We supply finished floor-cleaning robots to a large household-appliance maker, which reopens our price every year. It wants a robot that vacuums and mops, with a transparent dock that shows its works. The users are families with pets and little time. They expect to touch the machine every few weeks, not after each run. The dock must therefore empty the robot's dust, refill it with water, wash its mops with warm water and dry them.

The robot works under beds and between chair legs, on hard floors and rugs, among hair, spilt water and small children. Dirt left along skirting boards and in corners is the commonest complaint about such robots. No hand and no spilt water may reach mains parts. Whatever the user opens must bear a hand leaning on it with 20 N.

We need 100,000 sets a year. The price will fall each year, so parts that can be shared or bought from several makers matter to us. The mains lead is a standard one with an IEC C13 connector.

| Target or limit | Value |
|---|---|
| Robot height | at most 110 mm |
| Robot body width | at most 390 mm |
| Dock with robot, without mains lead: width x depth x height | at most 470 x 500 x 490 mm |
| Mass of the set, empty | at most 16 kg |
| Mains supply | 230 V, at most 1,100 W |
| Run time on one charge, quiet setting | 3 h |
| Suction of the robot's fan | at least 20 kPa |
| Unmopped strip along a wall, one side | at most 10 mm |
| Room corners | swept right into the corner |
| Clean water in the dock | at least 3.5 l |
| Dust store in the dock | at least 2 l |
| Safety | IEC 60335-1 and 60335-2-2 |
| Factory cost of the set | 250 euros |

## Design

**Under the bed and into the corner**

The height limit settles the robot first. Rollers, dust bin and lid stacked on one another already take 98 mm. A spinning lidar on top would add about 20 mm and break the 110 mm limit. I put a solid-state lidar and two cameras in the nose instead, and keep the body a plain round of 351 mm that can turn on the spot.

A round body can't reach a corner. With the robot touching both walls, the corner lies 91 mm from the right side brush's hub, and the brush reaches 73 mm. A brush of 91 mm would reach, but its soft arms would bend about twice as far under the same load ((91 / 73)³ = 1.9). So I hang the hub on an arm of 43 mm that swings 55 degrees forward. The corner is then 67 mm away, within reach.

The mops have the same problem. Two pads of 136 mm side by side, 2 mm apart, end 39 mm short of the body's widest point, and larger pads would collide. So the right pad also sits on an arm, 60 mm long, and swings out by 36 degrees. Its edge then lies about 2 mm inside the body's widest point.

An arm that sticks out will hit chair legs. If its gears held it, they would take the blow. I let a torsion spring push each arm out, and a dog on a loose toothed sector draw it in. A knock just lifts the arm off its dog. The mop arm's spring gives about 0.14 N m at home, and its gearmotor has 0.3 N m at the sector to pull against it.

**Four drives from one set of gears**

Two wheels and two mops make 400,000 geared drives a year. Bought gearmotors would be simpler, but the cost aim speaks for moulding our own. One train of three 14:53 stages, 54:1, serves all four, with the same motor, gears and cover.

At a wheel it gives 11.5 mN m x 54 x 0.86 = 0.5 N m. I estimate the robot at 4.4 kg, or 43 N. If the two wheels carried all of it, a tyre gripping at 0.8 would slip at 21.5 N x 0.8 x 0.035 m = 0.6 N m. The drive gives 0.65 N m at its current limit, so the tyre should slip before the drive runs out, by 8 % on guesses; a pull test must confirm it. At a mop, 6.5 N x 0.5 x 45 mm needs 0.15 N m, against 0.3 N m rated.

The last pinion works hardest. The tooth force is 0.5 N m / 15.9 mm = 31 N. On 5.8 mm of face that makes about 33 MPa at the root, 42 at the current limit, so this one gear is glass-filled PA6; its fatigue life is to be tested. The others are acetal or plain PA6.

Each wheel hangs on its own gear case, which doubles as the suspension arm. The spring pulls with 0.41 N/mm x 31 mm = 13 N at a lever of 37 mm, and so presses the wheel down with 13 x 37 / 60 = 8 N. More would grip better, but would take weight off the mops.

I split the main roller in two, end to end, and hold each half only at its outer end, in two ball bearings. A single roller carried at both ends winds hair into both bearings. Here hair can slide off into the 8 mm gap in the middle. A roller drops out downward with its holder after two screws.

**A tall dock over the robot**

I first try everything beside the robot. The 470 mm limit, less the robot and the walls, leaves a column about 106 mm wide. The blower's housing alone is 100 mm, so bag, tanks and ducts would have to queue behind one another. Above the robot's bay, the 490 mm limit leaves some 350 mm free over the whole footprint. So the robot backs up a 2 degree ramp into a bay, the bag chamber stands over its nose behind a front door, the tanks stand over its tail, and the blower and its silencers fill the rest of the front. One upright frame carries all of this, and closes the open backs of the air ducts, which can then be moulded without slides.

The blower can pull about 15 kPa on the bag chamber. On the 250 x 95 mm opening behind the door that is 356 N, inward, so suction seals the door and magnets need only hold it shut at rest. The chamber's sides, roof and floor are 3.6 mm thick, and a divider props the roof, except its front 33 mm, whose bending I have yet to work out.

The open door has to bear a hand. With 20 N at its edge, 136 mm from the hinge, two lugs about 20 mm behind the hinge take 70 N each. That bends the 3 mm lugs to about 30 MPa, which polycarbonate stands. But a hand on the door's corner can put nearly all 140 N on one lug, and 60 MPa is about its yield: the lugs must be thicker. Their stops run under the chamber's floor, which backs them.

The full clean tank's water level is 0.39 m above the washing jets. That head is 3.8 kPa and would siphon the tank into the basin, so the pump's outlet opens only at 15 kPa. Dirty water has to be lifted 0.39 m by vacuum, 3.8 kPa. A relief valve at 6 kPa leaves something for flow and keeps a blocked drain from crushing the tank.

Both tanks stand in a closed tub that drains to the basin, between the user's hands and the mains parts. Mains supply and heater have a flame-retardant panel behind them.

**Materials, wiring and assembly**

At this volume nearly every plastic piece is injection moulded, drawn in one direction, as a rule with 0.6 degrees of draft. Slides are kept for side holes that can't be avoided. Clear polycarbonate goes only where people look through. Frame, chamber and blower housing are flame-retardant ABS, the ducts plain ABS, the tanks polypropylene. Shafts are turned from stainless bar, contacts and the sensor bracket stamped, flat seals die-cut. Motors, pumps, fan, bearings and screws are catalogue types.

Leads plug into the main board from above. On each board, one plug series and pin count serves one kind of circuit, so a swapped plug can't put 14.4 V on a 3.3 V sensor. Leads to the moving arms have slack. Most of the water runs in silicone hose of 2.5 x 4 mm on 3 mm barbs.

The robot is built up from its chassis, and the deck closes it once every lead is in; bin, clear top, rollers, brushes and pads follow. The dock grows from base and frame, then takes blower and chamber, then the shells. The user reaches the bag through the door, the tanks under the lid, and the robot's bin under its clear top.

**Check against the brief**

- Robot: 98 mm high, and 353 mm wide over the bumper's ends. Met.
- Dock: 425 x 453 x 440 mm. Met with the door shut; while the bag is changed, the open door stands 72 mm further forward, which makes 525 mm.
- Mass: 14.4 kg. Met.
- Power: heater 1,000 W and 20 V supply 60 W make 1,060 W. Met only if charging (42 W), the dryer (55 W) and the blower wait while water is heated. A heater 5 % over its rating still fits, as the 20 V pumps, valves and lamp draw only 27 W.
- Run time: 72 Wh over 3 h allows 24 W on average. The quiet setting's loads have to be added up, then tested; at full suction the fan alone takes 80 W.
- Suction: the fan is rated at 25 kPa. Met at the fan; what arrives at the rollers is to be tested.
- Wall strip: 2.3 mm by geometry, so the robot may steer up to 7 mm off the wall. To be tested.
- Corner: 73 mm of reach for 67 mm. Within reach by geometry, but the soft brush bends against the walls first. To be tested.
- Water and dust: 4 l and 2.4 l. Met.
- Touched every few weeks: not shown. Three weeks of daily runs leave 4 l / 21 = 190 ml each, of which filling the robot can take 150 ml. If washing the pads needs more than the rest, the tanks must grow.
- Hand load: not met until the door's lugs are thicker; door, tank lid and clear top are then to be tested.
- Mains parts out of reach of hands and spilt water, and safety standards: to be tested.
- Cost: not costed; a priced parts list is due before release. The shared gear train, ducts without slides and catalogue motors serve it.

Some weak spots stay open. The pads press with only about 6.5 N each, because the robot is light and the wheels need their share; stain tests must show if that cleans. The caster's fork clears the floor by only 5 mm, so a higher square sill stops the robot; the buyer must say which sills it has to cross. The dirty tank's float shuts before its 3.2 l are full, so it may need emptying before the clean tank runs dry, and has to be made larger. Leads of the same kind can still be swapped with each other, which the end-of-line test must catch.

design.py (build123d, millimetres) builds the pieces and their assembly, and ends with product, the parts list, where each made piece names the folder of its shop programs. Its other words: bodies: what moves as one, the first standing still; joins: how the copies of a body hold; joints: a tree, each at 0 in the pose drawn; stops: copies that meet at the end of a range; couples: gears, screws, belts and cables; followers: pushed along until they touch; springs: their two ends; cables: drawn only; order: each copy with the way it comes from, and how far; show: about six seconds of the product at work; yearly: how many are made in a year; spec: the ratings, loads, sizes and flows of such a product; drives: what moves each axis. Part 1 of 5:

FILE: design.py
"""Vacuuming and mopping robot, parked in its transparent dock."""
import math
from bisect import bisect
from collections import defaultdict
from functools import cache
from itertools import accumulate

from build123d import *


# ---------------------------------------------------------------- sizes: mouldings and screws
DRAFT, TONGUE = 0.6, 1
WALL, DOCK_WALL, SHELL_WALL = 2, 2.5, 3.6
PILOT, CLEAR, BOSS = 2.3, 3.2, 6.2  # for 2.9 thread-forming screws
SMALL_PILOT, SMALL_CLEAR, SMALL_BOSS = 1.7, 2.5, 4.6  # for 2.2 thread-forming screws
FAR = 600
SIDES = (1, -1)

# ---------------------------------------------------------------- sizes: dock skin
SEAM_Y, SEAM_LEAN, SIDE_LEAN = 9, 0.07, 0.03
# Rows across the shell: y at the floor, its lean, half width, height, fullness.
FRONT_LINE = Spline((SEAM_Y, 212.5, 440), (-21, 207.5, 436), (-51, 201, 428), (-81, 192, 412), (-105, 182, 383), (-119, 173, 344),
                    (-131, 162, 287), (-143, 150, 226), (-155, 136, 164), (-167, 119, 102))  # y, half width, height
FRONT_ROWS = [(p.X, SEAM_LEAN, p.Y, p.Z, 4 + 2 * ((p.X + 167) / 176) ** 1.5) for p in (FRONT_LINE @ ((k / 15) ** 1.3 * 0.999) for k in range(16))]
REAR_Y, REAR_LEAN = 248, -0.015
REAR_PLAN = Bezier((SEAM_Y, 212.5), (130, 210.5), (225, 209.5), (228, 207), (246, 196), (REAR_Y, 161))  # y, half width
REAR_ROWS = [(p.X, SEAM_LEAN + (REAR_LEAN - SEAM_LEAN) * (p.X - SEAM_Y) / (REAR_Y - SEAM_Y), p.Y, 440 - 0.74 * (212.5 - p.Y), 6) for p in (REAR_PLAN @ (k / 17) for k in range(18))]
FRAME_HALF, FRAME_HIGH = 207.3, 434.8
PANEL_Y, PANEL_Z, PANEL_GAP, PANEL_WALL = 214, (22, 360), 0.5, 3
ARCH = ((-160, 152), (-100, 91), (-42, 4))  # the bay's arch seen from the side: y, z
TRIM_WIDTH, TRIM_FOOT = 3, 9.2
LID_Y, LID_Z, LID_GAP = 49, 366, 0.4
SHELL_RIBS = (30, 78, 116, 214, 273, 307)
SEAM_TABS = (62, 112, 178, 214, 275, 310)
FRONT_SCREWS = [(s * x, z) for x, z in ((146, 402), (194.5, 126)) for s in SIDES]
REAR_SEATS = {(x, z): y for x in (-100, 80) for z, y in ((184, 219), (350, 233))}  # the rear shell's screws, and where each boss meets the tank well
DOOR_HALF, DOOR_Z, DOOR_R = 141, (162, 302), 16
DOOR_TOP = DOOR_Z[1] - 1  # this edge rises as the door swings out
HINGE_Y, HINGE_Z, HINGE_D, CAP_HALF = -141, 165, 4, 34
CAP_SCREWS = [(s * 20, HINGE_Z + 1.1) for s in SIDES]
DOOR_OPEN, DOOR_STOP, DOOR_LUGS, LUG_REACH = 90, 4.3, (53, 78), 22  # the stop lugs stand this far behind the hinge, and reach this far below it
FINGER_NOTCH = 14  # in the shell over the door's top edge
DOOR_SWITCH_Y, DOOR_SWITCH_Z = -84, 294.5  # the interlock behind the loop
CAP_BACK = HINGE_Y + HINGE_D / 2 + 0.2
CATCH_X, CATCH_Z, CATCH_Y = 63, 295, -93.7

# ---------------------------------------------------------------- sizes: dock base and frame
RAMP_ANGLE, RAMP_Z = 2, 10.5  # the ramp's slope, and its height under the robot's axle
RAMP_FRONT, RAMP_JOINT = -205, -72
TRACK_X, TRACK_PITCH = (90, 132), 7
RAMP_PEGS = [(s * 60, RAMP_JOINT + 12) for s in SIDES]
GUIDE_X, GUIDE_Y, GUIDE_Z = (169, 191), (-37, 24), 30
SHELL_LUGS = ((196, -39, -31), (199.6, -8, 0))  # inside the front shell's foot: x, and from y to y
BASIN_HALF, BASIN_Y, DRAIN_D = 141, (38, 179), 16
BASIN_FLOOR, BASIN_FALL = 4.8, 0.007  # its floor falls toward the drain hose at the back
HOSE_CLIPS, CLIP_Y, PROBE_X = ((8, 5.3), (15, 3.8)), 169, 21.5  # for the drain hose and the tank well's drain: x, width; beside them the level probe
JET_INLET, JET_END, JETS, JET_D, JET_Z = (0, 160), (58, 126), (0.5, 0.95), 1.2, -4.5  # the wash water's channel, and how far along it the jets lie
AIR_INLET, AIR_HOSE_D, AIR_HOSE_Z, DRYER_OUTLET = (-15, 167), 16, 29, (26, 72)  # drying air
CHOCK_H = 4  # both tyres back against a chock, which sets the robot's heading
BARB, DOSING_BARB = 3, 2.4  # for silicone hose 2.5 x 4 and 2 x 3, stretched by a fifth
FRAME_Y, FRAME_BACK, FRAME_BOSS_Y, RIB_Y = 48, 51, 57, 27
BAY_HALF, BAY_TOP, BAY_BACK, BAY_R = 184, 131, 184, 120
FRAME_FEET = [(s * 195.5, 38) for s in SIDES] + [(s * 52, BAY_BACK + 6.5) for s in SIDES]
FRAME_SPRUE = (0, 125)  # the stub that the sprue is clipped from
UNIT_Z = 25  # top of the posts under the supply, heater and pumps
# Bought units on the base: middle, and half the distance between their screws
BASE_UNITS = {"Power supply": (-84, 217, 52), "Water heater": (78, 217, 24), "Water pump": (138, 209, 22), "Vacuum pump": (171, 172, 20), "Dryer": (-170, 170, 24)}
# Bought units on the back of the frame
FRAME_UNITS = {"Dosing pump": [(-130, 161, 19), (-76, 161, 19)], "Diverter valve": [(-24, 161, 19)]}
DOCK_BOARD, DOCK_BOARD_AT = (108, 42), (66, 161)
DOCK_BOARD_HOLES = [(s * 49, 0) for s in SIDES]
PORT_X, PORT_Z, REFILL_X = 29, 50.5, -29  # emptying port and refill nozzle
PORT, PORT_RIM, PORT_TIP, PORT_LAND = (17.4, 12.6, 6), 3.4, 170.85, 170  # the opening, the seal's width, the nozzle's tip and the robot's flat
SEAT_Z, SEAT_PLAY = 59, 0.3  # the ribs that centre the robot as it backs in
CONTACT_X, LEAF_Z, LEAF_T, LEAF_W, LEAF_R = 16, 108, 0.3, 8, 1  # charging contacts
LEAF_PATH = ((-5, -9), (-5, LEAF_T / 2), (6, LEAF_T / 2), (26, 13.55), (30, 13.55))  # from its solder tail to its tip, as the docked robot holds it
LEAF_FREE = 6
BEACON_Z = 79
WELL_X, WELL_Y, WELL_Z = (-158, 132), (66, 224), (190, 368.5)
APRON, APRON_RIM = ((181.6, FRAME_BACK + 0.3, 3), (177, 190, 150), (169.5, 227, 20), (132, 238, 60)), 2.5  # the left half of the deck round the well: x, y, corner radius
WELL_DRAIN, WELL_SPRUE, WELL_RIBS, WELL_WING = (-14, 186), (-13, 145), 8, 4.4
WELL_SCREWS = [(x, z) for x in (WELL_X[0] - 5, WELL_X[1] + 5) for z in (262, 345)]
LEVEL_SENSORS = {"clean": (112, 208), "dirty": (-128, 352)}  # on the well's front wall: x, z
TANK_MAGNET, RELIEF_AT = (-91, 110), (-91, 185)
TANK_Y, TANK_Z, TANK_WALL = (72, 218), (196, 406), 2.5
STANDPIPES, TANK_SEAL = (TANK_Z[1] - 34, TANK_Z[1] - 12), 2.5  # tops of the vacuum pipe and the inlet pipe, and the seal's fitted width
CLEAN_X, DIRTY_X = (-26, 127), (-153, -29)  # 4 l and 3.2 l
SPOUT_Z, SOCKET_D = TANK_Z[0] - 13, 24
TANK_PORTS = {"clean": [(50, 150)], "dirty": [(-116, 150), (-66, 150)]}

# ---------------------------------------------------------------- sizes: what stands in front of the frame
CHAMBER_HALF, CHAMBER_Z, CHAMBER_WALL = 137, (172, 290), 3.6  # the wall bears 15 kPa of suction
MOUTH_Y, MOUTH_SLOPE, GASKET_T = -121, 0.235, 3
WINDOW_HALF, WINDOW_Z = 125, (183, 278)
CHAMBER_SCREWS = [(x, z) for x in (-112, 112) for z in (196, 268)]
DIVIDER_X, CHAMBER_RIBS = -37, range(191, 256, 16)
LAMP_AT, BAG_SENSOR_AT = (70, 281), (104, 281)
CHAMBER_PEGS = [(x, 232) for x in (-112, 0, 112)]  # the middle one is the stub of the sprue
COLLAR, RAIL_FRONT = (62, 44, 2), -82  # the bag's collar, and where its rails begin
CRADLE_Z, CRADLE_FRONT = (140, 173.3), -80
CRADLE_SCREWS = [(s * (CHAMBER_HALF + 4), 157) for s in SIDES]
CARTRIDGES = {"cleaner": (-124, -75), "deodoriser": (-70, -42)}
CARTRIDGE_R = {"cleaner": 6, "deodoriser": 5}
CARTRIDGE_Z, CARTRIDGE_BACK, CARTRIDGE_FRONT = (184, 269), 28, -116
SPOUTS = {kind: (sum(x) / 2, CARTRIDGE_Z[0] + 8) for kind, x in CARTRIDGES.items()}
BLOWER_AT, BLOWER_D, BLOWER_FACE = (-73, 344), 100, -22
BLOWER_SCREWS = [(-92, 395), (-54, 395)]
COVER_SCREW_ANGLES, COVER_SCREW_R = (50, 135), 52
COVER_FRONT, HOOD_HALF, HOOD_TOP, HOOD_FRONT, HOOD_SLOPE = -62, 27, 365, -84, 0.16
BOX_FRONT, BOX_SEAM = -62, 361.5
BOX_SCREWS = [(0, 380.5), (40, 303.5), (92, 303.5)]
TWIN_X, TWIN_FRONT, TWIN_TOP = (41.5, 88), -85, 351
TWIN_SCREWS = [(x, 324) for x in TWIN_X]
EXHAUST_SCREWS = [(-128, 405), (-174, 362)]
# The spigots that join the air ducts: x, z, width, height. Each ends at NECK_Y, and lies in a notch of the next housing.
NECKS = {"exhaust": (-114, 372, 30, 30), "box": (-21, 344, 12, 22), "silencer": (-152, 326, 30, 9), "outlet": (-172, 175.5, 24, 9)}
NECK_Y, NECK_PLAY, PEG_D = -2, 0.15, 3
SILENCER_SCREWS = [(-148, 169.5), (-181, 331.5)]
OUTLET_SCREWS = [(-152, 141), (-152, 152)]
METAL_X, METAL_Z, METAL_Y = (10, 128), (379, 418), 27
METAL_SCREWS = [(x, z) for x in (METAL_X[0] + 4.5, METAL_X[1] - 4.5) for z in (METAL_Z[0] + 4, METAL_Z[1] - 4)]
VALVE_AT = (-20, 312)
VALVE_SCREWS = [(175.5, 296), (160, 336)]
INLET_AT, INLET_D, RISER_FOOT = (-44, 226), 32, (208, 141)
RISER_SCREWS, RISER_FACE_SCREW = [(-62, 264), (-62, 196), (-20, 196)], (-22, 233)
RISER_FRONT_SCREW, RISER_EAR = (-89.5, 231), 3.2

# ---------------------------------------------------------------- sizes: robot skin (z = 0 where its wheels stand)
SKIN = ((175.5, 24), (175.4, 45), (174.3, 65), (171, 82), (165.5, 92), (157, 96.2), (147.5, 98))  # radius, height
SKIN_WALL, BUMPER_END, BUMPER_TRAVEL = 2.2, 14, 3
FACET_Y, FACET_HALF, FACET_Z = -160, 68, (45, 89)
BEZEL_HALF, BEZEL_Z, LENS_X, LENS_Z = 52, (50.5, 87), 27, 76.5
BEZEL_SCREWS = [(s * 44, 59) for s in SIDES]
BRACKET_Y, BRACKET_FOOT_Y, BRACKET_Z, BRACKET_T = -141, -126, 44, 1
BRACKET_WINDOWS = [(x, 74, 9) for x in (-LENS_X, 0, LENS_X)] + [(0, 57, 5)]  # for the leads: x, height, diameter
BRACKET_SCREWS = [(s * 30, -133) for s in SIDES]
POST_X, POST_Z, GUIDE_HOLE = 58.5, 70, 5.8  # the bumper's guide posts
FLAG_X, FLAG_Z, FLAG_GAP = 53, 82, 1  # the bumper's two flags, and their distance from the optical switches
OPTICAL_SWITCH = (6, 5, 4)  # it looks along the last of these
OPTICAL_Y = BRACKET_Y + BRACKET_T + OPTICAL_SWITCH[1] / 2  # a flag crosses this line at half of the bumper's travel
RUNNER_X, RUNNER_Y, RUNNER_T, RUNNER_PLAY = 142.5, -8, 1, 0.6  # the bumper's ends run under the deck's edge, so that a low push can't cock it
SIDE_WINDOW = (-18, 48)
REAR_WALL_SCREWS = [(s * 75, 41) for s in SIDES]
LUG_Y, CONTACT_Y, CONTACT_Z = 148, 172.8, 62
PLATE, PLATE_TAB = (10, -3, 13.5, 0.5), (2.8, 9.5)  # charging plate: width, lower and upper edge, thickness; its tab for a 2.8 push-on receptacle
DECK_R, DECK_Z, TOP_R, HEIGHT = (147, 144.6), 89, 144, 98  # the deck drops in past the lips of bumper and rear wall
DECK_SCREWS = [(s * 112, y) for s in SIDES for y in (-26, 26)]
BUTTON_AT = (0, -62)
TOP_MAGNETS = [(s * 100, y) for s in SIDES for y in (-60, 60)]
FLOOR_Z, STEP_Y, STEP_Z, RIM_Z, RIM_R = 12, 32, 22, 35, 168.3

# ---------------------------------------------------------------- sizes: robot mechanism
MODULE, PINION, WHEEL_TEETH, SMALL_TEETH, SECTOR_TEETH = 0.6, 14, 53, 36, 64
STAGE = MODULE * (PINION + WHEEL_TEETH) / 2
ARM = 3 * STAGE  # wheel arm and mop arm: three stages, 54 : 1
SMALL_STAGE, SECTOR_STAGE = MODULE * (PINION + SMALL_TEETH) / 2, MODULE * (PINION + SECTOR_TEETH) / 2
CASE_R, CASE_DEPTH, PIN_D = 19.2, 18, 2.5
CASE_SCREWS = [(2.5 * STAGE, 16.7), (2.5 * STAGE, -16.7), (-15.2, 0)]
MOTOR_PITCH = 8.5
CLUSTER_Z, FINAL_EXTRA = (7.8, 3.5), 1.2  # the last pinion is this much wider
PIN_FEET = (0.9, -1.1)
WHEEL_R, WHEEL_W, CASE_X, WHEEL_DROP, LEVER = 35, 20, 124.5, 30, 37
SPRING_X, SPRING_POST_Y = CASE_X + CASE_DEPTH - 1.5, 15
FENDER_SCREWS = [(116.5, -86), (154.3, 12), (112, 45.6)]
FENDER_TOP, ARM_ROOF = 74, WHEEL_R + CASE_R
ROLLER_Y, ROLLER_R, ROLLER_X, ROLLER_GAP, HOOD_Z = -20, 18, 76, 8, 40
ROLLER_PIVOT, ROLLER_LIFT_AT = (-66, 28), (64, 19.8)
ROLLER_MOTOR = SMALL_STAGE + STAGE
ROLLER_EARS, ROLLER_DEPTH = [(2, s * 25) for s in SIDES], 14
ROLLER_CASE_SCREWS = [(ROLLER_MOTOR + 13.5, 0), (-2, 14.4), (-2, -14.4)]
ROLLER_SOLE, ROLLER_SLOT, ROLLER_START = -13.5, 11.7, -2.6  # the slot through which a roller drops out with its holder
HOLDER_EAR, HOLDER_SCREWS = -11, [(s * 24.3, -3.2) for s in SIDES]
LIFT_STROKE, PAD_SQUEEZE, ROLLER_STROKE, LIFT_EAR, ROLLER_LIFT_Z = 10, 2, 9.5, 15.2, 36
MOP_PIVOT, MOP_ANGLE, MOP_SWING, MOP_TOP, PAD_D, PAD_T = (80, 49), 100.5, 36, 46, 136, 6
MOP_SENSE = -1  # the pads' inner edges run forward: the floor's drag on the right pad then holds its arm out, together with the spring
MOP_EARS, MOP_LIFT_Z = [(30, s * 23.5) for s in SIDES], 71.5
MOP_PINION_ANGLE, MOP_BRIDGE_Z, MOP_BRIDGE_SCREWS = 255, 52, [(-55, 38), (-52, 20)]
BRUSH_AT, BRUSH_ANGLE, BRUSH_SWING, BRUSH_Z = (109, -114), 147, 55, 24.5
BRUSH_STAGE = MODULE * SMALL_TEETH
BRUSH_ARM, BRUSH_CASE_R, BRUSH_DEPTH = 2 * BRUSH_STAGE, 14, 15
BRUSH_CASE_SCREWS = [(BRUSH_STAGE / 2, 10.2), (1.5 * BRUSH_STAGE, -10.2)]
BRUSH_PINION_ANGLE, BRUSH_BRIDGE_Z, BRUSH_BRIDGE_SCREWS = 38, 47.5, [(-76, -110), (-50, -110)]
BRUSH_POSE = (-83, -108)
# Each swinging arm is pushed out by a torsion spring, against a dog on its sector, so that it gives way when it meets something.
# Its post (angle from the arm, radius, diameter), the bridge's post (angle from x), and the spring: foot, mean radius, wire, full coils, degrees of preload at home.
SWINGS = {"Brush": ((-20, 17, 3), 97, (BRUSH_BRIDGE_Z + WALL, 11.75, 1.1, 4, 125)), "Mop": ((-20, 22.5, 4), -52, (MOP_TOP + 10, 15.2, 1.4, 4, 90))}
POST_REACH = {"Brush": 3, "Mop": 4}  # an arm's post is this much longer than wide, outward, the way that the spring's leg bends it
HOME_STOPS = {"Brush": (30, -BRUSH_CASE_R - 2), "Mop": (38, -CASE_R - 2.05)}  # pegs of 4, along and across each arm
SECTOR_WIDTH, COIL_GAP = 5.8, 0.05
CASTER_Y, CASTER_R, CASTER_TRAIL = -128, 9, 3
BATTERY, BATTERY_Y, BATTERY_ROOF = (144, 22, 43), -88.5, 59.5  # four 21700 cells, two by two
BATTERY_SCREWS = [(s * 80, -81) for s in SIDES]
BOARD_Z, BOARD_T, BOARD_SCREWS = 66, 1.6, [(-60, -88), (60, -88), (48, -119), (-92, -90), (92, -90)]
BOARD_PROP = (-89, -102)
COMPUTER_AT, COMPUTER, COMPUTER_Z = (75, -118), (42, 28), 44
COMPUTER_SCREWS = [(s * 17.5, s * 10.5) for s in SIDES]
BOARD_OUTLINE = [(-102, -76), (-102, -112), (-42, -112), (-42, -129), (92, -129), (102, -119), (102, -76), (7, -76), (7, -93), (-7, -93), (-7, -76)]
WATER_HALF, WATER_Y, WATER_Z = 75, (-73, -45), (30.4, 76)
WATER_PORTS, REFILL_Z = {"outlet": (52, -60), "refill": (-62, -59), "overflow": (56, -59)}, 34.2  # the outlet is in the tank's floor, the others in its top
ELBOW_D, LEVEL_AT = 5, (-24, -59)
BIN_HALF, BIN_Y, BIN_Z = 43.5, (-39, 70), (52, DECK_Z + WALL)  # 260 ml
INLET_Z = 62.5  # the bin's floor steps up over the rollers
FILTER_X, EMPTY_X, OUTLET_Y = (-37, 7), (20, 36), (45, 63)
FLAP_LAP = 1.6
DUCT_CHANNELS = ((-41, 14.8, 40, 150, 3), (17, 41, 40, 180, 3))
DUCT_FOOT, DUCT_TOP, GASKET_Z, DUCT_SCREWS = STEP_Z + WALL + 1.4, 44, 49, [(-35, 80), (-35, 144), (8.5, 80)]
DUCT_GASKET = [(-43, 38, 5), (43, 38, 5), (43, 159.5, 1), (39.8, 159.5, 1), (39.8, 41.2, 2), (18.2, 41.2, 2), (18.2, 164, 1), (14.6, 164, 1), (12, 152, 1), (-43, 152, 5)]
FAN_AT, FAN_D, FAN_EARS = (-7, 113), 64, [(-36, 88), (22, 138)]
PUMP_AT, SPEAKER_AT = (128, 66), (118, 92)
CLIFFS = {"front": (158, -77.5), "side": (155, -37.5), "rear": (156.5, 16.5)}  # radius and angle on the left; the front pair leads the caster by 29, and the side pair the wheels by 94
TRAVEL = 245  # until the wheels have left the ramp
WALL_SENSOR_X, WALL_SENSOR_Z, PUMP_Z = 157, 38, 29
DRIPS, OVERFLOW_AT = [(s * 88, 134) for s in SIDES], (51, 52)  # water drips into the discs' feed rings wherever the arm stands; the tank's surplus runs into the dock's basin
FEED_RING = (21, 42)
WALL_SENSOR_PEG = (1, 18)
SWITCH_PLUNGER, NOSE = 2.65, (3, 3)  # NOSE: the height of a spring plunger's head, and its stroke
SHAFT_3, SHAFT_4, SHAFT_6 = (3, 2.5), (4, 3.5), (6, 5.1)  # diameter, and size over the flat
# Turned shafts: size, ends, flats, and the ends that are tapped.
SHAFTS = {"Wheel axle": (SHAFT_6, (-15.8, 19.5), [(-15.8, 8.3)], [-1]), "Mop spindle": (SHAFT_6, (8, 57), [(8, 11.6), (27.6, 57)], [-1, 1]),
          "Roller shaft": (SHAFT_4, (-30.8, 8.3), [(-30.8, -20), (2.5, 8.3)], [-1]), "Brush shaft": (SHAFT_4, (-11.4, 16), [(-11.4, -4.8), (6, 16)], [-1])}
TAPS = {6: (3, 2.5, 8, 10), 4: (2, 1.6, 6, 7.5)}  # shaft: thread, drill, depth of thread, depth of hole
SHAFT_CHAMFER = 0.3
# Coil springs: wire, outside diameter, active coils, free length, fitted length, ends.
SPRINGS = {"Wheel spring": (0.8, 7.5, 33, 40, ARM + SPRING_POST_Y - 4, "hooks"), "Mop spring": (0.5, 8.5, 6, 28, 8.5, "closed"),
           "Bumper spring": (0.5, 7, 7, 23, BRACKET_Y - FACET_Y - SKIN_WALL, "closed")}


# ---------------------------------------------------------------- outlines and drafted features
def polar(r, angle, at=(0, 0)):
    return (at[0] + r * math.cos(math.radians(angle)), at[1] + r * math.sin(math.radians(angle)))


def tan(angle):
    return math.tan(math.radians(angle))


BRUSH_PIVOT = polar(-BRUSH_ARM, BRUSH_ANGLE, (-BRUSH_AT[0], BRUSH_AT[1]))
SWING_PIVOT = (-MOP_PIVOT[0], MOP_PIVOT[1])
ARMS = {"Brush": (BRUSH_PIVOT, BRUSH_ANGLE), "Mop": (SWING_PIVOT, 180 - MOP_ANGLE)}
CLIFF_AT = [(*polar(r, 90 + s * (a - 90)), s * (a - 90)) for s in SIDES for r, a in CLIFFS.values()]  # x, y, and how it is turned


SERIES = {"contacts": ("XH", 2.5), "battery": ("VH", 3.96), "supply": ("VH", 3.96)}  # JST series and pitch, for 3 A and 10 A; those not named are PH, 2 A
# On each board, plugs of one series and pin count serve one kind of circuit. These take ZH, 1 A, and some have an empty last pin as their key
EMPTY_PIN = ("button", "left drop", "right drop", "door", "beacon")
SERIES |= dict.fromkeys(("speaker", "lamps", "computer", "lamp", *EMPTY_PIN), ("ZH", 1.5))


def pitch_of(socket):
    return SERIES.get(socket, ("PH", 2))[1]


def socket_row(x, y, way, *sockets):
    """Sockets side by side from x: for each name its middle and its pins. A ZH socket, with its empty pin, takes the room of a PH."""
    widths = [max(pitch_of(name), 2) * pins + 3.2 + 0.6 * (pitch_of(name) > 2) for name, pins in sockets]
    return {name: (round(x + way * (end - wide / 2), 1), y, pins + (name in EMPTY_PIN)) for (name, pins), wide, end in zip(sockets, widths, accumulate(widths))}


# No pins stand over the water tank's screws at x = 80.
MAIN_SOCKETS = (socket_row(9, -80, 1, ("contacts", 2), ("pump", 2), ("speaker", 2), ("left mop lift", 2), ("left mop", 5), ("roller lift", 2), ("left roller", 2), ("left rear cliff", 3))
                | socket_row(-9, -80, -1, ("fan", 8), ("right mop lift", 2), ("right mop", 5), ("mop arm", 5), ("right roller", 2), ("level", 3))
                | socket_row(85, -80, 1, ("left wheel", 6)) | socket_row(-85, -80, -1, ("right wheel", 6))
                | socket_row(-100, -108, 1, ("right drop", 2), ("right wall", 4), ("right brush", 2), ("brush arm", 5), ("right bumper", 3))
                | socket_row(-100, -99, 1, ("right side cliff", 3)) | socket_row(-85, -99, 1, ("right rear cliff", 3)) | socket_row(100, -99, -1, ("left side cliff", 3))
                | socket_row(-40, -125, 1, ("right front cliff", 3), ("lamps", 2), ("button", 2), ("homing", 4), ("left front cliff", 3), ("left bumper", 3), ("computer", 4))
                | socket_row(62, -125, 1, ("left brush", 2), ("left wall", 4), ("left drop", 2)) | {"battery": (0, -115, 3)})
DOCK_SOCKETS = (socket_row(-50, -15, 1, ("vacuum pump", 2), ("water pump", 2), ("contacts", 2), ("beacon", 3), ("supply", 7), ("diverter", 2), ("deodoriser pump", 2), ("cleaner pump", 2))
                | socket_row(-50, 16, 1, ("air valve", 2), ("clean level", 3), ("bag", 3), ("radio", 4), ("lamp", 2))
                | socket_row(50, 16, -1, ("dirty level", 3), ("dirty tank", 3), ("door", 2), ("basin level", 3)))
ROBOT = Pos(0, 0, RAMP_Z) * Rot(RAMP_ANGLE, 0, 0)


def ramp_z(y):
    return RAMP_Z + y * tan(RAMP_ANGLE)


def seam_y(z):
    return SEAM_Y + SEAM_LEAN * z


def point(u, v, level, along):
    """Outlines lie in x, y for features along z; in x, z along y; in y, z along x."""
    return Vector(*{"z": (u, v, level), "y": (u, level, v), "x": (level, u, v)}[along])


def poly(*corners, r=0):
    """An outline through corners (u, v) or (u, v, radius). Called with a growth, it gives its lines and arcs."""
    spots = [Vector(*c[:2]) for c in corners]
    hand = math.copysign(1, sum(a.cross(b).Z for a, b in zip(spots, spots[1:] + spots[:1])))

    def runs(grow):
        bends = []
        for k, at in enumerate(spots):
            a, b = (at - spots[k - 1]).normalized(), (spots[(k + 1) % len(spots)] - at).normalized()
            turn = math.atan2(a.cross(b).Z, a.dot(b))
            out = Vector(a.Y + b.Y, -a.X - b.X).normalized() * hand
            at = at + out * (grow / math.cos(turn / 2))
            radius, way = corners[k][2] if len(corners[k]) > 2 else r, math.copysign(1, turn * hand)
            radius = max(radius + way * grow, 0.2) if radius else 0
            leg = radius * abs(math.tan(turn / 2))
            bends.append((at - a * leg, at - out * (way * radius * (1 / math.cos(turn / 2) - 1)), at + b * leg) if radius else (at,))
        return [run for k, bend in enumerate(bends) for run in ((bends[k - 1][-1], bend[0]), bend) if len(run) > 1]
    return runs


def rect(u0, u1, v0, v1, r=0):
    (u0, u1), (v0, v1) = sorted((u0, u1)), sorted((v0, v1))
    return poly((u0, v0), (u1, v0), (u1, v1), (u0, v1), r=r)


def about(u, v, wide, high, r=0):
    return rect(u - wide / 2, u + wide / 2, v - high / 2, v + high / 2, r)


def disc(u, v, d):
    return lambda grow: [(Vector(u, v), d / 2 + grow)]


def belt(*wheels):
    """The outline of a belt round circles (u, v, radius), counter-clockwise."""
    def runs(grow):
        ways = [math.degrees(math.atan2(b[1] - a[1], b[0] - a[0]) - math.acos((a[2] - b[2]) / math.dist(a[:2], b[:2]))) for a, b in zip(wheels, wheels[1:] + wheels[:1])]
        arcs = [[Vector(*polar(w[2] + grow, ways[k - 1] + f * ((ways[k] - ways[k - 1]) % 360), w)) for f in (0, 0.5, 1)] for k, w in enumerate(wheels)]
        return [run for k, arc in enumerate(arcs) for run in ((arcs[k - 1][-1], arc[0]), arc)]
    return runs


def flatted(d, across):
    """A round of d with a flat toward +u."""
    def runs(grow):
        r, u = d / 2 + grow, across - d / 2 + grow
        v = math.sqrt(r * r - u * u)
        return [(Vector(u, v), Vector(-r, 0), Vector(u, -v)), (Vector(u, -v), Vector(u, v))]
    return runs


def toothed(teeth, first=0, count=None):
    """Involute teeth of 20 degrees with backlash, one of them toward +u; with a count, a sector of them."""
    pitch_r = MODULE * teeth / 2
    base, tip, root = pitch_r * math.cos(math.radians(20)), pitch_r + MODULE, pitch_r - 1.25 * MODULE
    roll = lambda r: math.degrees(math.sqrt(max(r * r / base / base - 1, 0)) - math.acos(min(base / r, 1)))
    half = lambda r: 90 / teeth - math.degrees(0.035 / pitch_r) + roll(pitch_r) - roll(r)
    spots = [[Vector(*polar(r, 360 * k / teeth + s * half(r))) for r in (root, pitch_r, tip)[::-s]] for k in range(first, first + (count or teeth)) for s in (-1, 1)]
    runs = [run for k, flank in enumerate(spots) for run in ((spots[k - 1][-1], flank[0]), flank)]
    if count:
        runs[:1] = [(spots[-1][-1], Vector()), (Vector(), spots[0][0])]
    return lambda grow: runs


def wire(outline, level, grow=0, along="z"):
    at, runs = lambda p: point(p.X, p.Y, level, along), outline(grow)
    if not isinstance(runs[0][1], Vector):
        return Wire.make_circle(runs[0][1], Plane(at(runs[0][0]), x_dir=point(1, 0, 0, along), z_dir=point(0, 0, 1, along)))
    return Wire([(Edge.make_line if len(run) == 2 else Edge.make_three_point_arc)(*map(at, run)) for run in runs])


def prism(outline, a, b, along="z", grow=0, draft=DRAFT, to=None, edge=0, slope=None):
    """The outline, from level a to level b, narrowing by the draft or into the outline `to`.
    slope (rate, v) leans the end, which lies at b where it passes v; edge rounds the end."""
    way = math.copysign(1, b - a)
    end = b + way * 40 * bool(slope and not to)
    if to or draft:
        body = Solid.make_loft([wire(outline, a, grow, along), wire(to or outline, end, grow - (0 if to else abs(end - a) * tan(draft)), along)], True)
    else:
        body = Solid.extrude(Face(wire(outline, a, grow, along)), point(0, 0, end - a, along))
    out = point(0, -slope[0] if slope else 0, 1, along).normalized() * way
    if slope:
        body = body.split(Plane(point(0, slope[1], b, along), z_dir=out), Keep.BOTTOM)
    if edge:
        body = body.fillet(edge, max(body.faces().filter_by(GeomType.PLANE), key=lambda f: f.normal_at().dot(out)).edges())
    return body


def rod(u, v, d, a, b, along="z"):
    return prism(disc(u, v, d), a, b, along, draft=0)


def pad(outlines, *levels, **how):
    add([prism(o, *levels, **how) for o in (outlines if isinstance(outlines, list) else [outlines])])


def pocket(outlines, *levels, **how):
    add([prism(o, *levels, **how) for o in (outlines if isinstance(outlines, list) else [outlines])], mode=Mode.SUBTRACT)


def rib(outline, foot, tip, along="z"):
    """A rib or boss that has this outline at its tip."""
    return prism(outline, foot, tip, along, grow=abs(tip - foot) * tan(DRAFT))


def bosses(spots, d, foot, tip, along="z"):
    add([rib(disc(*s, d), foot, tip, along) for s in spots])


def lead_in(spots, d, mouth, way, size=0.4, along="z"):
    """Chamfers the mouths of holes that run on toward `way`."""
    add([prism(disc(*s, d + 2 * size), mouth, mouth + way * 1.5 * size, along, draft=45) for s in spots], mode=Mode.SUBTRACT)


def holes(spots, d, a, b, along="z"):
    add([rod(*s, d, a, b, along) for s in spots], mode=Mode.SUBTRACT)


def pilots(spots, d, mouth, end, along="z"):
    """Deep holes, with draft for their core pins."""
    pocket([disc(*s, d) for s in spots], mouth, end, along, grow=0.03)


def ribs(outlines, foot, tip, along="z"):
    add([rib(o, foot, tip, along) for o in (outlines if isinstance(outlines, list) else [outlines])])


def cup(outline, rim, end, along="z", wall=WALL, edge=0, inside=(), **how):
    """An even shell, open at the rim, with the ribs and bosses that stand inside it."""
    room = prism(outline, rim, end - math.copysign(wall, end - rim), along, -wall, edge=max(edge - wall, 0), **how)
    pad(outline, rim, end, along, edge=edge, **how)
    add(room.cut(*inside) if inside else room, mode=Mode.SUBTRACT)


def wall_boss(at, angle, d):
    """The outline of a boss that runs on into the wall lying toward that angle."""
    return belt((*at, d / 2), (*polar(6, angle, at), d / 2))


def turn(*profile, mode=Mode.ADD):
    """Revolves corners (radius, z) about z."""
    add(Solid.revolve(Face(Wire.make_polygon([(r, 0, z) for r, z in profile])), 360, Axis.Z), mode=mode)


def stripes(u0, u1, v0, v1, pitch=9, wide=3.5):
    """Slanting bands within a rectangle."""
    bands = []
    for k in range(math.ceil((v1 - v0 + u1 - u0) / pitch)):
        low, high = (v0 - (u1 - u0) + 4 + k * pitch + d for d in (0, wide))
        ends = [(max(u0, u0 + v0 - c), min(u1, u0 + v1 - c), c) for c in (low, high)]
        if all(b - a > 3 for a, b, c in ends):
            (a0, b0, c0), (a1, b1, c1) = ends
            bands.append(poly((a0, c0 + a0 - u0), (b0, c0 + b0 - u0), (b1, c1 + b1 - u0), (a1, c1 + a1 - u0)))
    return bands


def mirrored(part, plane):
    with BuildPart() as other:
        add(part.mirror(plane))
    return other.part


# ---------------------------------------------------------------- dock: shells, door and lid
def shell_section(y, lean, half, high, n, foot):
    """The dock's outline at y: a full arch that leans in, standing on z = foot."""
    turns = [k * math.pi / 800 for k in range(801)]
    rise = [foot + (high - foot) * (math.sin(t) ** (2 / n) if 0 < k < 800 else 0) for k, t in enumerate(turns)]
    fine = [Vector((half - SIDE_LEAN * z) * math.copysign(abs(math.cos(t)) ** (2 / n), math.cos(t)), y + lean * z, z) for t, z in zip(turns, rise)]
    run = [0, *accumulate((b - a).length for a, b in zip(fine, fine[1:]))]
    spots = [(bisect(run, s := run[-1] * k / 24) - 1, s) for k in range(1, 24)]
    points = [fine[0], *(fine[i] + (fine[i + 1] - fine[i]) * ((s - run[i]) / (run[i + 1] - run[i])) for i, s in spots), fine[-1]]
    ways = [Vector(-SIDE_LEAN, lean * way, way).normalized() * (run[-1] / 24) for way in SIDES]
    return Wire([Edge.make_spline(points, ways, parameters=list(range(25)), scale=False), Edge.make_line(points[-1], points[0])])


@cache
def shell_body(front, wall=0):
    """The front or rear half of the dock as one solid; with a wall, the room inside it."""
    rows, way, sections = (FRONT_ROWS, -1, []) if front else (REAR_ROWS, 1, [])
    for k, (y, lean, half, high, n) in enumerate(rows):
        a, b = rows[max(k - 1, 0)], rows[min(k + 1, len(rows) - 1)]
        steep = 0 if k == 0 else math.pi / 2 if k == len(rows) - 1 else sum(math.atan((a[i] - b[i]) / abs(b[0] - a[0])) for i in (2, 3)) / 2
        sections.append(shell_section(y - way * wall * math.sin(steep), lean, half - wall * math.cos(steep), high - wall * math.cos(steep), n, -1 - wall))
    return Solid.make_loft(sections)


def shell_wall(front, features=()):
    """The shell, with the ribs and bosses that stand on its inside."""
    room = shell_body(front, SHELL_WALL)
    return shell_body(front).cut(room.cut(*features) if features else room)


def under_ramp(by=0):
    return Solid.make_box(FAR, 2 * FAR, 60, Plane((-FAR / 2, -FAR, -60 + by))).moved(ROBOT)


def arch_room(grow=0):
    """All that lies under the bay's arch."""
    arc = Edge.make_three_point_arc(*((y, z) for y, z in ARCH))
    return prism(disc(arc.arc_center.X, arc.arc_center.Y, 2 * (arc.radius + grow)), -FAR / 2, FAR / 2, "x", draft=0)


def lid_room(grow=0):
    return prism(poly((LID_Y, LID_Z, 12), (270, LID_Z - 3), (270, 450), (LID_Y + 6, 450)), -FAR / 2, FAR / 2, "x", grow, 0)


def mouth_plane(ahead=0):
    return Plane((0, MOUTH_Y - ahead, CHAMBER_Z[0]), x_dir=(1, 0, 0), z_dir=(0, -1, MOUTH_SLOPE))


@cache
def make_front_shell():
    posts = [rib(o, -80, seam_y(z) - 0.3, "y") for x, z in FRONT_SCREWS for o in (disc(x, z, 4), belt((x, z, 0.7), (x + math.copysign(16, x), z + 16 * (z > 300), 0.7)))]
    with BuildPart() as shell:
        add(shell_wall(True, posts))
        add([arch_room(TRIM_WIDTH), under_ramp()], mode=Mode.SUBTRACT)
        pocket(rect(-DOOR_HALF, DOOR_HALF, DOOR_Z[0] - 1, DOOR_Z[1], DOOR_R), -160, -70, "y", grow=1.2)
        pocket(about(0, DOOR_Z[1], 54, 2 * FINGER_NOTCH, 6), -160, -70, "y")  # a finger hooks behind the door's edge here
        add([prism(disc(x, z, SMALL_PILOT), seam_y(z), seam_y(z) - 10, "y", 0.03) for x, z in FRONT_SCREWS], mode=Mode.SUBTRACT)
    return shell.part


@cache
def make_arch_trim():
    band = (shell_wall(True) & arch_room(TRIM_WIDTH - 0.05)).cut(arch_room(), under_ramp(0.1))
    rails = [[rail @ (k / 30) for k in range(31)][::1 if (rail @ 0).X < 0 else -1] for rail in band.edges().sort_by(SortBy.LENGTH)[-4:]]
    middle = sum((rail[0] for rail in rails), Vector()) / 4
    rails.sort(key=lambda rail: math.atan2(rail[0].Y - middle.Y, rail[0].X - middle.X))
    with BuildPart() as trim:
        add(Solid.make_loft([Wire.make_polygon(corners) for corners in zip(*rails)]))
        split(bisect_by=Plane.XY.offset(TRIM_FOOT))
    return trim.part


@cache
def make_door():
    seal, catches = chamber_outline(), [(s * CATCH_X, CATCH_Z) for s in SIDES]
    lip = prism(seal, -160, -80, "y", -0.6).cut(prism(seal, -80, -160, "y", -2.5)).split(mouth_plane(GASKET_T * 0.7), Keep.TOP)
    tongue = rib(about(0, DOOR_SWITCH_Z, 12, 1.8), -125, DOOR_SWITCH_Y - SWITCH_PLUNGER, "y")  # reaches through the loop to the interlock switch
    with BuildPart() as door:
        add(shell_wall(True, [lip, tongue, *(rib(disc(*c, 8.6), -125, CATCH_Y - 0.3, "y").cut(prism(disc(*c, 5), CATCH_Y, -126, "y")) for c in catches)]))
        add(prism(rect(-DOOR_HALF, DOOR_HALF, DOOR_Z[0], DOOR_TOP, DOOR_R), -70, -160, "y", grow=0.3), mode=Mode.INTERSECT)
        pocket(rect(-CAP_HALF - 0.6, CAP_HALF + 0.6, 150, HINGE_Z + 7.7, 1), -130, -160, "y", draft=0)
        add([bar for s in SIDES for bar in (rod(HINGE_Y, HINGE_Z + 1.2, 7, s * (CAP_HALF + 0.6), s * (CAP_HALF + 4.5), "x"), rod(HINGE_Y, HINGE_Z, HINGE_D, s * (CAP_HALF - 5), s * (CAP_HALF + 2), "x"))])
        for low, high, front in ((HINGE_Z - LUG_REACH, HINGE_Z + 8.5, HINGE_Y + 1.3), (HINGE_Z - 3.4, HINGE_Z + 1, HINGE_Y - 0.2)):  # the stop lugs, and their roots
            pad([rect(s * DOOR_LUGS[0], s * DOOR_LUGS[1], low, high) for s in SIDES], front, HINGE_Y + DOOR_STOP, "y", draft=0)
        holes(catches, 6.1, CATCH_Y, CATCH_Y - 3.3, "y")
    return door.part


def back_openings():
    """The mains inlet and the exhaust vents"""
    return [about(BASE_UNITS["Power supply"][0], UNIT_Z + 20, 33, 25, 2), *(about(-70, z, 90, 3.5, 1.5) for z in range(132, 170, 9))]


@cache
def make_back_panel():
    """Fire enclosure behind the supply and the heater, pressed onto the rear shell's four bosses."""
    with BuildPart() as panel:
        add(shell_body(False, SHELL_WALL + PANEL_GAP).cut(shell_body(False, SHELL_WALL + PANEL_GAP + PANEL_WALL)))
        add(prism(rect(-FAR, FAR, *PANEL_Z), PANEL_Y, 260, "y"), mode=Mode.INTERSECT)
        pocket(back_openings(), 250, 234, "y")
        add([rib(disc(*s, 10.9), 250, y - 3, "y") for s, y in REAR_SEATS.items()], mode=Mode.SUBTRACT)
    return panel.part


@cache
def make_rear_shell():
    inner = lambda z: FRAME_HALF - SIDE_LEAN * z - 5 - 8 * (z / 350) ** 6
    shelves = [rib(rect(s * inner(z), s * 225, z - 0.6, z + 0.6), 235, FRAME_BACK + 3, "y") for s in SIDES for z in SHELL_RIBS]
    with BuildPart() as shell:
        add(shell_wall(False, shelves + [rib(disc(*s, 11), 250, y, "y") for s, y in REAR_SEATS.items()]))
        add([lid_room(), prism(rect(-FAR, FAR, 0, FAR), -20, 0.5, draft=0).rotate(Axis.X, DRAFT)], mode=Mode.SUBTRACT)
        pocket(back_openings(), 250, 234, "y")
        for at, y in REAR_SEATS.items():
            pocket(disc(*at, 7), 250, y + DOCK_WALL, "y")
            holes([at], CLEAR, y - 1, y + 3, "y")
    return shell.part


@cache
def make_tank_lid():
    """The rim of the tank well's deck locates it."""
    with BuildPart() as lid:
        add(shell_wall(False))
        add(lid_room().moved(Pos(0, LID_GAP, 0)), mode=Mode.INTERSECT)
    return lid.part


# ---------------------------------------------------------------- dock: base, ramp and frame
def basin():
    return rect(-BASIN_HALF, BASIN_HALF, *BASIN_Y, 68)

def basin_room(grow=0):
    return prism(basin(), 18, BASIN_FLOOR - grow, grow=grow, draft=4, slope=(-BASIN_FALL, BASIN_Y[0]))


def base_unit_screws(name):
    x, y, half = BASE_UNITS[name]
    return [(x + s * half, y) for s in SIDES]


def track_grooves(y0, y1):
    rows = [y for y in range(RAMP_FRONT + 16, -30, TRACK_PITCH) if y0 < y < y1]
    return [prism(rect(s * TRACK_X[0], s * TRACK_X[1], y, y + 3.5), 1, -0.7, draft=10).moved(ROBOT) for s in SIDES for y in rows]


def chock_y():
    """Where a chock's top edge meets the tyre."""
    return math.sqrt(WHEEL_R ** 2 - (WHEEL_R - CHOCK_H - 0.6) ** 2) - WHEEL_R * tan(RAMP_ANGLE) + 0.1


@cache
def make_ramp():
    right = [(201, RAMP_JOINT - 0.3), (149, -182, 115), (50, RAMP_FRONT, 250)]
    outline = poly(*right, *[(-c[0], *c[1:]) for c in right[::-1]])
    with BuildPart() as ramp:
        pad(outline, 0, 12, draft=4)
        add(under_ramp(), mode=Mode.INTERSECT)
        room = prism(outline, 0, 12, grow=-DOCK_WALL, draft=4) & under_ramp(-DOCK_WALL - 0.5)
        add([prism(rect(x + 0.8, x + 50.2, y, y + 27.4), 0, 12, draft=1) & room for x in range(-204, 204, 51) for y in (-102.5, -131.5, -160.5) if y > -150 or -160 < x < 110], mode=Mode.SUBTRACT)
        add(track_grooves(RAMP_FRONT, RAMP_JOINT - 5), mode=Mode.SUBTRACT)
        add(prism(rect(-52, 52, RAMP_FRONT - 5, RAMP_FRONT + 45), 1, -0.5, draft=10).moved(ROBOT), mode=Mode.SUBTRACT)
        pad([rect(x - 7, x + 7, RAMP_JOINT - 2, y + 7, 2) for x, y in RAMP_PEGS], 0, 3)
        holes(RAMP_PEGS, 5, 0, 3)
    return ramp.part


@cache
def make_base():
    right = [(201, RAMP_JOINT), (212.3, SEAM_Y - 0.5), (207.8, SEAM_Y - 0.5), (201.6, 242.6, 58)]
    outline = poly(*right, *[(-c[0], *c[1:]) for c in right[::-1]])
    guides = [rect(s * GUIDE_X[0], s * GUIDE_X[1], *GUIDE_Y, 3) for s in SIDES]
    posts = [s for name in BASE_UNITS for s in base_unit_screws(name)]
    with BuildPart() as room:
        pad(poly(*[(s * x, y, r) for s in SIDES for x, y, r in ((198.6, RAMP_JOINT + DOCK_WALL, 1), (205.2, 5, 0), (199, 240, 55.5))[::s]]), 0, 25, draft=1)
        add(under_ramp(-DOCK_WALL), mode=Mode.INTERSECT)
        add(basin_room(DOCK_WALL), mode=Mode.SUBTRACT)
        webs = [rect(x - 0.8, x + 0.8, -80, 250) for x in (-156, -113, -30, 30, 113, 156)] + [rect(-215, 215, y - 0.8, y + 0.8) for y in (-46, 29, 108, 204)]
        pocket(webs + [disc(*s, 11) for s in FRAME_FEET], 25, 0, grow=0.25)
        pocket([disc(*s, 5.1) for s in RAMP_PEGS], 12, 0, draft=0)
    with BuildPart() as base:
        pad(outline, 0, 25, draft=1)
        add(under_ramp(), mode=Mode.INTERSECT)
        pad(guides, 8, GUIDE_Z, draft=5, edge=1.5)
        pad([rect(s * x, s * (x + 3.2), y0, y1, 1) for s in SIDES for x, y0, y1 in SHELL_LUGS], 8.5, 16)
        bosses(posts, BOSS, 14, UNIT_Z)
        pad([about(s * (CASE_X - 1.5 - WHEEL_W / 2), chock_y() + 1.5, WHEEL_W + 6, 3) for s in SIDES], 10, ramp_z(chock_y()) + CHOCK_H, draft=0)
        add(room.part, mode=Mode.SUBTRACT)
        pocket(guides, 5, GUIDE_Z - DOCK_WALL, grow=-DOCK_WALL + 0.26, draft=5)
        add([basin_room(), *track_grooves(RAMP_JOINT + 3, -42)], mode=Mode.SUBTRACT)
        pocket([rect(x - 7.3, x + 7.3, RAMP_JOINT - 1, RAMP_JOINT + 4) for x, y in RAMP_PEGS], 0, 3.1)
        holes(posts, PILOT, UNIT_Z, UNIT_Z - 7.6)
        add([prism(disc(x, y, 7), 0, ramp_z(y) - DOCK_WALL) for x, y in FRAME_FEET], mode=Mode.SUBTRACT)
        holes(FRAME_FEET, CLEAR, 0, 25)
    return base.part


def frame_unit_screws(x, z, half):
    return [(x + s * half, z) for s in SIDES]


def dock_board_screws():
    return [(DOCK_BOARD_AT[0] - u, DOCK_BOARD_AT[1] + v) for u, v in DOCK_BOARD_HOLES]


def bay_body(grow, start):
    mouth = poly((-BAY_HALF, -20), (BAY_HALF, -20), (BAY_HALF, BAY_TOP, 40), (-BAY_HALF, BAY_TOP, 40))
    plan = poly((-BAY_HALF - 2, 0), (BAY_HALF + 2, 0), (BAY_HALF, BAY_BACK, BAY_R), (-BAY_HALF, BAY_BACK, BAY_R))
    return prism(mouth, start, 200, "y", grow) & prism(plan, -30, 150, grow=grow, draft=0)


def port_outline(z, grow=0, x=PORT_X):
    return about(x, z, PORT[0] + 2 * grow, PORT[1] + 2 * grow, PORT[2] + grow)


def frame_cores():
    """Screw holes in the feet, and the level probe's seat, drawn downward."""
    return [rod(x, y, PILOT, ramp_z(y) + 8, -FAR) for x, y in FRAME_FEET] + [rod(PROBE_X, CLIP_Y, 3.9, 20.5, -FAR)]


def locating_pegs():
    """They stand at two or three spots inside each housing that lies on the frame"""
    corners = lambda outline, wall, which: [run[1] for k, run in enumerate(r for r in outline(-wall - 0.15 - PEG_D / 2) if len(r) == 3) if k in which]
    spots = corners(box_outline(), DOCK_WALL, (4, 7)) + corners(exhaust_outline(), WALL, (1, 3, 4)) + corners(silencer_outline(), WALL, (0, 2, 4)) + corners(cradle_outline(), WALL, (1, 2))
    return [(p.X, p.Y) for p in spots] + [polar(BLOWER_D / 2 - DOCK_WALL - 0.15 - PEG_D / 2, a, BLOWER_AT) for a in (80, 200, 325)]


@cache
def make_frame(cored=True):
    half, high = FRAME_HALF, FRAME_HIGH
    rim = lambda y, inset: Solid.make_loft([shell_section(y, 0, half - inset, high - inset, 6, -5 - inset), shell_section(0, 0, half - inset + 0.7, high - inset + 0.7, 6, -5 - inset)], True)
    behind = CHAMBER_SCREWS + CRADLE_SCREWS + BLOWER_SCREWS + BOX_SCREWS + EXHAUST_SCREWS + SILENCER_SCREWS + OUTLET_SCREWS + VALVE_SCREWS
    on_back = [s for units in FRAME_UNITS.values() for unit in units for s in frame_unit_screws(*unit)]
    leaves = [(s * CONTACT_X, LEAF_Z) for s in SIDES]
    webs = [rect(164, 166, 112, 176), rect(164, 206, 174, 176), rect(164, 205, 142, 144), rect(176, 206, 104, 106), rect(181, 183, 246, 330), rect(181, 202, 246, 248), rect(181, 198, 300, 302)]
    webs += [rect(-190, -192, 136, 171), rect(-190, -205, 169, 171), rect(-190, -205, 136, 138), rect(-176, -206, 104, 106), rect(-184, -207, 76, 78), rect(-46, -44, 405, 431), rect(-30, -28, 384, 431)]
    edge = lambda z: (half - SIDE_LEAN * z) * (1 - (z / high) ** 6) ** (1 / 6)
    tabs = [rect(s * (edge(z) - 5), s * (edge(z) + 3), z - 1.3, z + 1.3) for s in SIDES for z in SEAM_TABS]
    with BuildPart() as frame:
        add(rim(FRAME_BACK, 0))
        add(rim(FRAME_Y, DOCK_WALL).cut(*(rib(w, FRAME_Y + 1, RIB_Y, "y") for w in webs), *(rib(t, FRAME_Y + 1, SEAM_Y, "y") for t in tabs)), mode=Mode.SUBTRACT)
        split(bisect_by=Plane((0, SEAM_Y, 0), z_dir=(0, 1, -SEAM_LEAN)), keep=Keep.TOP)
        add([rib(disc(x, z, 10.4), FRAME_Y + 1, seam_y(z) - 0.3, "y") for x, z in FRONT_SCREWS])
        add(bay_body(DOCK_WALL, FRAME_BACK - 1))
        ribs(poly((-BAY_HALF, -20), (BAY_HALF, -20), (BAY_HALF + 2.4, BAY_TOP + 2.4, 42), (-BAY_HALF - 2.4, BAY_TOP + 2.4, 42)), FRAME_Y + 1, RIB_Y, "y")
        ribs([rect(s * 183, s * 187, 0, 90) for s in SIDES], FRAME_Y + 1, RIB_Y, "y")
        ribs([about(x, 10, 6, 26) for x, y in FRAME_FEET[:2]], FRAME_Y + 1, FRAME_FEET[0][1] - 4, "y")
        ribs([about(x, 15, 6, 26) for x, y in FRAME_FEET[2:]], BAY_BACK + 1, FRAME_FEET[2][1] + 4, "y")
        bosses([(PORT_X, PORT_Z)], 22, BAY_BACK + 1, BAY_BACK + 12, "y")
        bosses([(REFILL_X, PORT_Z)], 10, BAY_BACK + 1, BAY_BACK + 6, "y")
        bosses([FRAME_SPRUE], 4.4, BAY_BACK + 1, BAY_BACK + 12, "y")
        bosses(leaves, SMALL_BOSS, BAY_BACK + 1, BAY_BACK + 8, "y")
        add([bay_body(0.3, RIB_Y - 1), under_ramp()], mode=Mode.SUBTRACT)
        pad(port_outline(PORT_Z, PORT_RIM + 0.15), BAY_BACK + 1, PORT_TIP, "y", slope=(-tan(RAMP_ANGLE), PORT_Z))
        add([(rib(rect(s * 90, s * 190, SEAT_Z - 0.7, SEAT_Z + 0.7), BAY_BACK + 1, 60, "y") & bay_body(1.4, FRAME_BACK)).cut(rod(0, 0, 2 * (SKIN[0][0] + SEAT_PLAY), 0, HEIGHT).moved(ROBOT)) for s in SIDES])
        ribs(rect(3.5, 25.5, 17.6, 19.4), BAY_BACK + 1, CLIP_Y - 3, "y")
        pocket([about(x, 18.5, wide, 5) for x, wide in HOSE_CLIPS], CLIP_Y - 4, CLIP_Y + 2, "y")
        pad([disc(*s, PEG_D) for s in locating_pegs()], FRAME_Y + 1, FRAME_Y - 3, "y", draft=5)
        ribs(rect(METAL_X[0] + 1.5, METAL_X[1] - 1.5, METAL_Z[0] + 1.5, METAL_Z[1] - 1.5, 3), FRAME_Y + 1, METAL_Y, "y")
        pocket(rect(METAL_X[0] + 8, METAL_X[1] - 8, METAL_Z[0] + 3.5, METAL_Z[1] - 3.5, 2), METAL_Y, FRAME_Y, "y")
        pocket([about(x, sum(METAL_Z) / 2, 3, 22, 1) for x in (METAL_X[0] + 4.8, METAL_X[1] - 4.8)], METAL_Y, METAL_Y + 12, "y")
        bosses(behind + on_back, BOSS, FRAME_BACK - 1, FRAME_BOSS_Y, "y")
        for x, z in WELL_SCREWS:
            bosses([(x, z)], BOSS, FRAME_BACK - 1, well_wall_y(z) - 0.02, "y")
            pilots([(x, z)], PILOT, well_wall_y(z) + 0.1, FRAME_BACK, "y")
        holes(CHAMBER_PEGS, 4.3, FRAME_Y, FRAME_BACK, "y")
        bosses(dock_board_screws(), SMALL_BOSS, FRAME_BACK - 1, FRAME_BOSS_Y, "y")
        holes(behind, PILOT, FRAME_Y, FRAME_BOSS_Y - 1.2, "y")
        holes(on_back, PILOT, FRAME_Y + 1.2, FRAME_BOSS_Y, "y")
        holes(dock_board_screws(), SMALL_PILOT, FRAME_BACK, FRAME_BOSS_Y, "y")
        holes(METAL_SCREWS, SMALL_PILOT, METAL_Y, METAL_Y + 6, "y")
        holes(leaves, SMALL_PILOT, BAY_BACK, BAY_BACK + 9, "y")
        holes(FRONT_SCREWS, SMALL_CLEAR, 0, FRAME_BACK, "y")
        add([prism(disc(x, z, 7), FRAME_BACK, seam_y(z) + 1.7, "y") for x, z in FRONT_SCREWS], mode=Mode.SUBTRACT)
        pocket(disc(PORT_X, PORT_Z, 18.2), BAY_BACK + 13, BAY_BACK + 1, "y")
        pocket(port_outline(PORT_Z), PORT_TIP - 1, BAY_BACK + 1, "y")
        pilots([(REFILL_X, PORT_Z)], 7, BAY_BACK - 1, BAY_BACK + 7, "y")
        windows = [rect(133, 176, 166, 249, 4), about(0, 297, 7, 5, 2), about(*BAG_SENSOR_AT, 6, 6, 2), about(*BLOWER_AT, 12, 12, 3), about(70, 398, 14, 10, 3), about(160, 309, 7, 7, 2), about(*LAMP_AT, 8, 6, 2)]
        pocket(windows + [disc(*s, 14) for s in SPOUTS.values()], FRAME_Y, FRAME_BACK, "y", draft=0)
        pocket(outlet_duct_outline(), FRAME_Y, FRAME_BACK, "y", grow=-WALL, draft=0)
        pocket([rect(-25, 25.5, 20, 38, 3), about(0, BEACON_Z, 14, 10, 2)] + [about(x, z - LEAF_PATH[0][0], LEAF_W + 1, 3.6) for x, z in leaves], BAY_BACK, BAY_BACK + 3, "y", draft=0)
        if cored:
            add(frame_cores(), mode=Mode.SUBTRACT)
    return frame.part


# ---------------------------------------------------------------- dock: bag chamber and what it holds
def chamber_outline():
    return rect(-CHAMBER_HALF, CHAMBER_HALF, *CHAMBER_Z, 15)


RISER = Pos(CHAMBER_HALF, MOUTH_Y, 0) * Rot(0, 0, DRAFT) * Pos(-CHAMBER_HALF, -MOUTH_Y, 0)  # the chamber's right wall


def chamber_cores():
    """The dust inlet with the riser's screw holes and the long recess under them, drawn to the right, and the air outlet, drawn upward."""
    side = [rod(*INLET_AT, INLET_D, CHAMBER_HALF - 12, FAR, "x"), *(rod(*s, SMALL_PILOT, CHAMBER_HALF - 6.5, FAR, "x") for s in [*RISER_SCREWS, RISER_FRONT_SCREW])]
    side += [prism(rect(-54, 20, 185, 191, 2.9), CHAMBER_HALF - 2, CHAMBER_HALF + 30, "x", draft=-DRAFT)]
    top = [prism(about(BLOWER_AT[0], -55, 44, 50, 5), CHAMBER_Z[1] - 5, FAR, draft=0)]
    return side, top


@cache
def make_chamber(cored=True):
    floor, catches = FRAME_Y - DOCK_WALL, [(s * CATCH_X, CATCH_Z) for s in SIDES]
    divider = rib(rect(DIVIDER_X - 0.6, DIVIDER_X + 0.6, *CHAMBER_Z), floor + 1, -92, "y").cut(prism(about(DIVIDER_X, 286, 10, 40), -93, -60, "y"))  # props the roof; air passes its front
    rails = [rib(rect(x - 0.6, x + 0.6, CHAMBER_Z[0], CARTRIDGE_Z[0] - 1.4), floor + 1, -100, "y") for x0, x1 in CARTRIDGES.values() for x in (x0 + 7, x1 - 7)]
    lands = [rib(rect(CHAMBER_HALF - 6.5, CHAMBER_HALF - 1, z - 1.3, z + 1.3), floor + 1, -68, "y") for y, z in RISER_SCREWS[:2]]
    slot = rect(CHAMBER_HALF - CHAMBER_WALL - COLLAR[2] - 1.85, CHAMBER_HALF - 2, INLET_AT[1] - COLLAR[1] / 2 - 0.9, INLET_AT[1] + COLLAR[1] / 2 + 0.9)
    for s in SIDES:  # two rails, whose draft wedges the bag's collar against the inlet
        edge, lip = INLET_AT[1] + s * (COLLAR[1] / 2 + 2.1), CHAMBER_HALF - CHAMBER_WALL - COLLAR[2] - 3
        rail = prism(rect(lip, CHAMBER_HALF - 1, edge - s * 3.6, edge), floor + 1, RAIL_FRONT, "y", grow=1.34)
        rails.append(rail.cut(prism(slot, RAIL_FRONT - 0.01, INLET_AT[0] + COLLAR[0] / 2, "y")))
    with BuildPart() as chamber:
        pad([rect(-27, 27, CHAMBER_Z[1] - 2, CHAMBER_Z[1] + 14, 4)] + [about(x, z - 1, 24, 12, 3) for x, z in catches], -100, -85, "y", draft=0)
        pocket(rect(-21, 21, CHAMBER_Z[1] + 3, CHAMBER_Z[1] + 9.5, 2), -100, -80, "y", draft=0)
        split(bisect_by=mouth_plane(-2.8), keep=Keep.TOP)
        pad(chamber_outline(), MOUTH_Y - 1, FRAME_Y, "y")
        pad(rect(-8, 8, CHAMBER_Z[1] - 1.5, DOOR_SWITCH_Z - 2.9), -91, DOOR_SWITCH_Y + 7, "y", draft=0)
        pad([disc(*s, 4) for s in CHAMBER_PEGS], FRAME_Y - 1, FRAME_BACK, "y", draft=3)
        pad([rect(s * (CHAMBER_HALF - 1.5), s * (CHAMBER_HALF + 2), z - 1.1, z + 1.1) for s in SIDES for z in CHAMBER_RIBS], MOUTH_Y, -87, "y")
        add(prism(chamber_outline(), MOUTH_Y - 1, floor, "y", -CHAMBER_WALL).cut(divider, *rails, *lands), mode=Mode.SUBTRACT)
        pad([disc(*c, 9.4) for c in catches], -97, CATCH_Y + 5.8, "y")
        split(bisect_by=mouth_plane(), keep=Keep.BOTTOM)
        pad([disc(*c, 8.6) for c in catches], CATCH_Y + 3.5, CATCH_Y, "y")
        holes(catches, 6.1, -98, CATCH_Y + 3, "y")
        holes(CHAMBER_SCREWS, CLEAR, floor - 1, FRAME_Y, "y")
        holes(SPOUTS.values(), 11.6, floor - 1, FRAME_Y, "y")
        pocket([about(*LAMP_AT, 6, 4, 1.5), about(*BAG_SENSOR_AT, 4, 3, 1)], floor, FRAME_Y, "y", draft=0)
        if cored:
            add([core for slide in chamber_cores() for core in slide], mode=Mode.SUBTRACT)
    return chamber.part


@cache
def make_door_gasket():
    """Lies on the chamber's slanting mouth."""
    stretch, (low, high) = math.hypot(1, MOUTH_SLOPE), CHAMBER_Z
    with BuildPart() as gasket:
        pad(rect(-CHAMBER_HALF, CHAMBER_HALF, 0, (high - low) * stretch - 0.4, 15), 0, GASKET_T, draft=0)
        pocket(rect(-WINDOW_HALF, WINDOW_HALF, *((z - low) * stretch for z in WINDOW_Z), 6), 0, GASKET_T, draft=0)
    return gasket.part
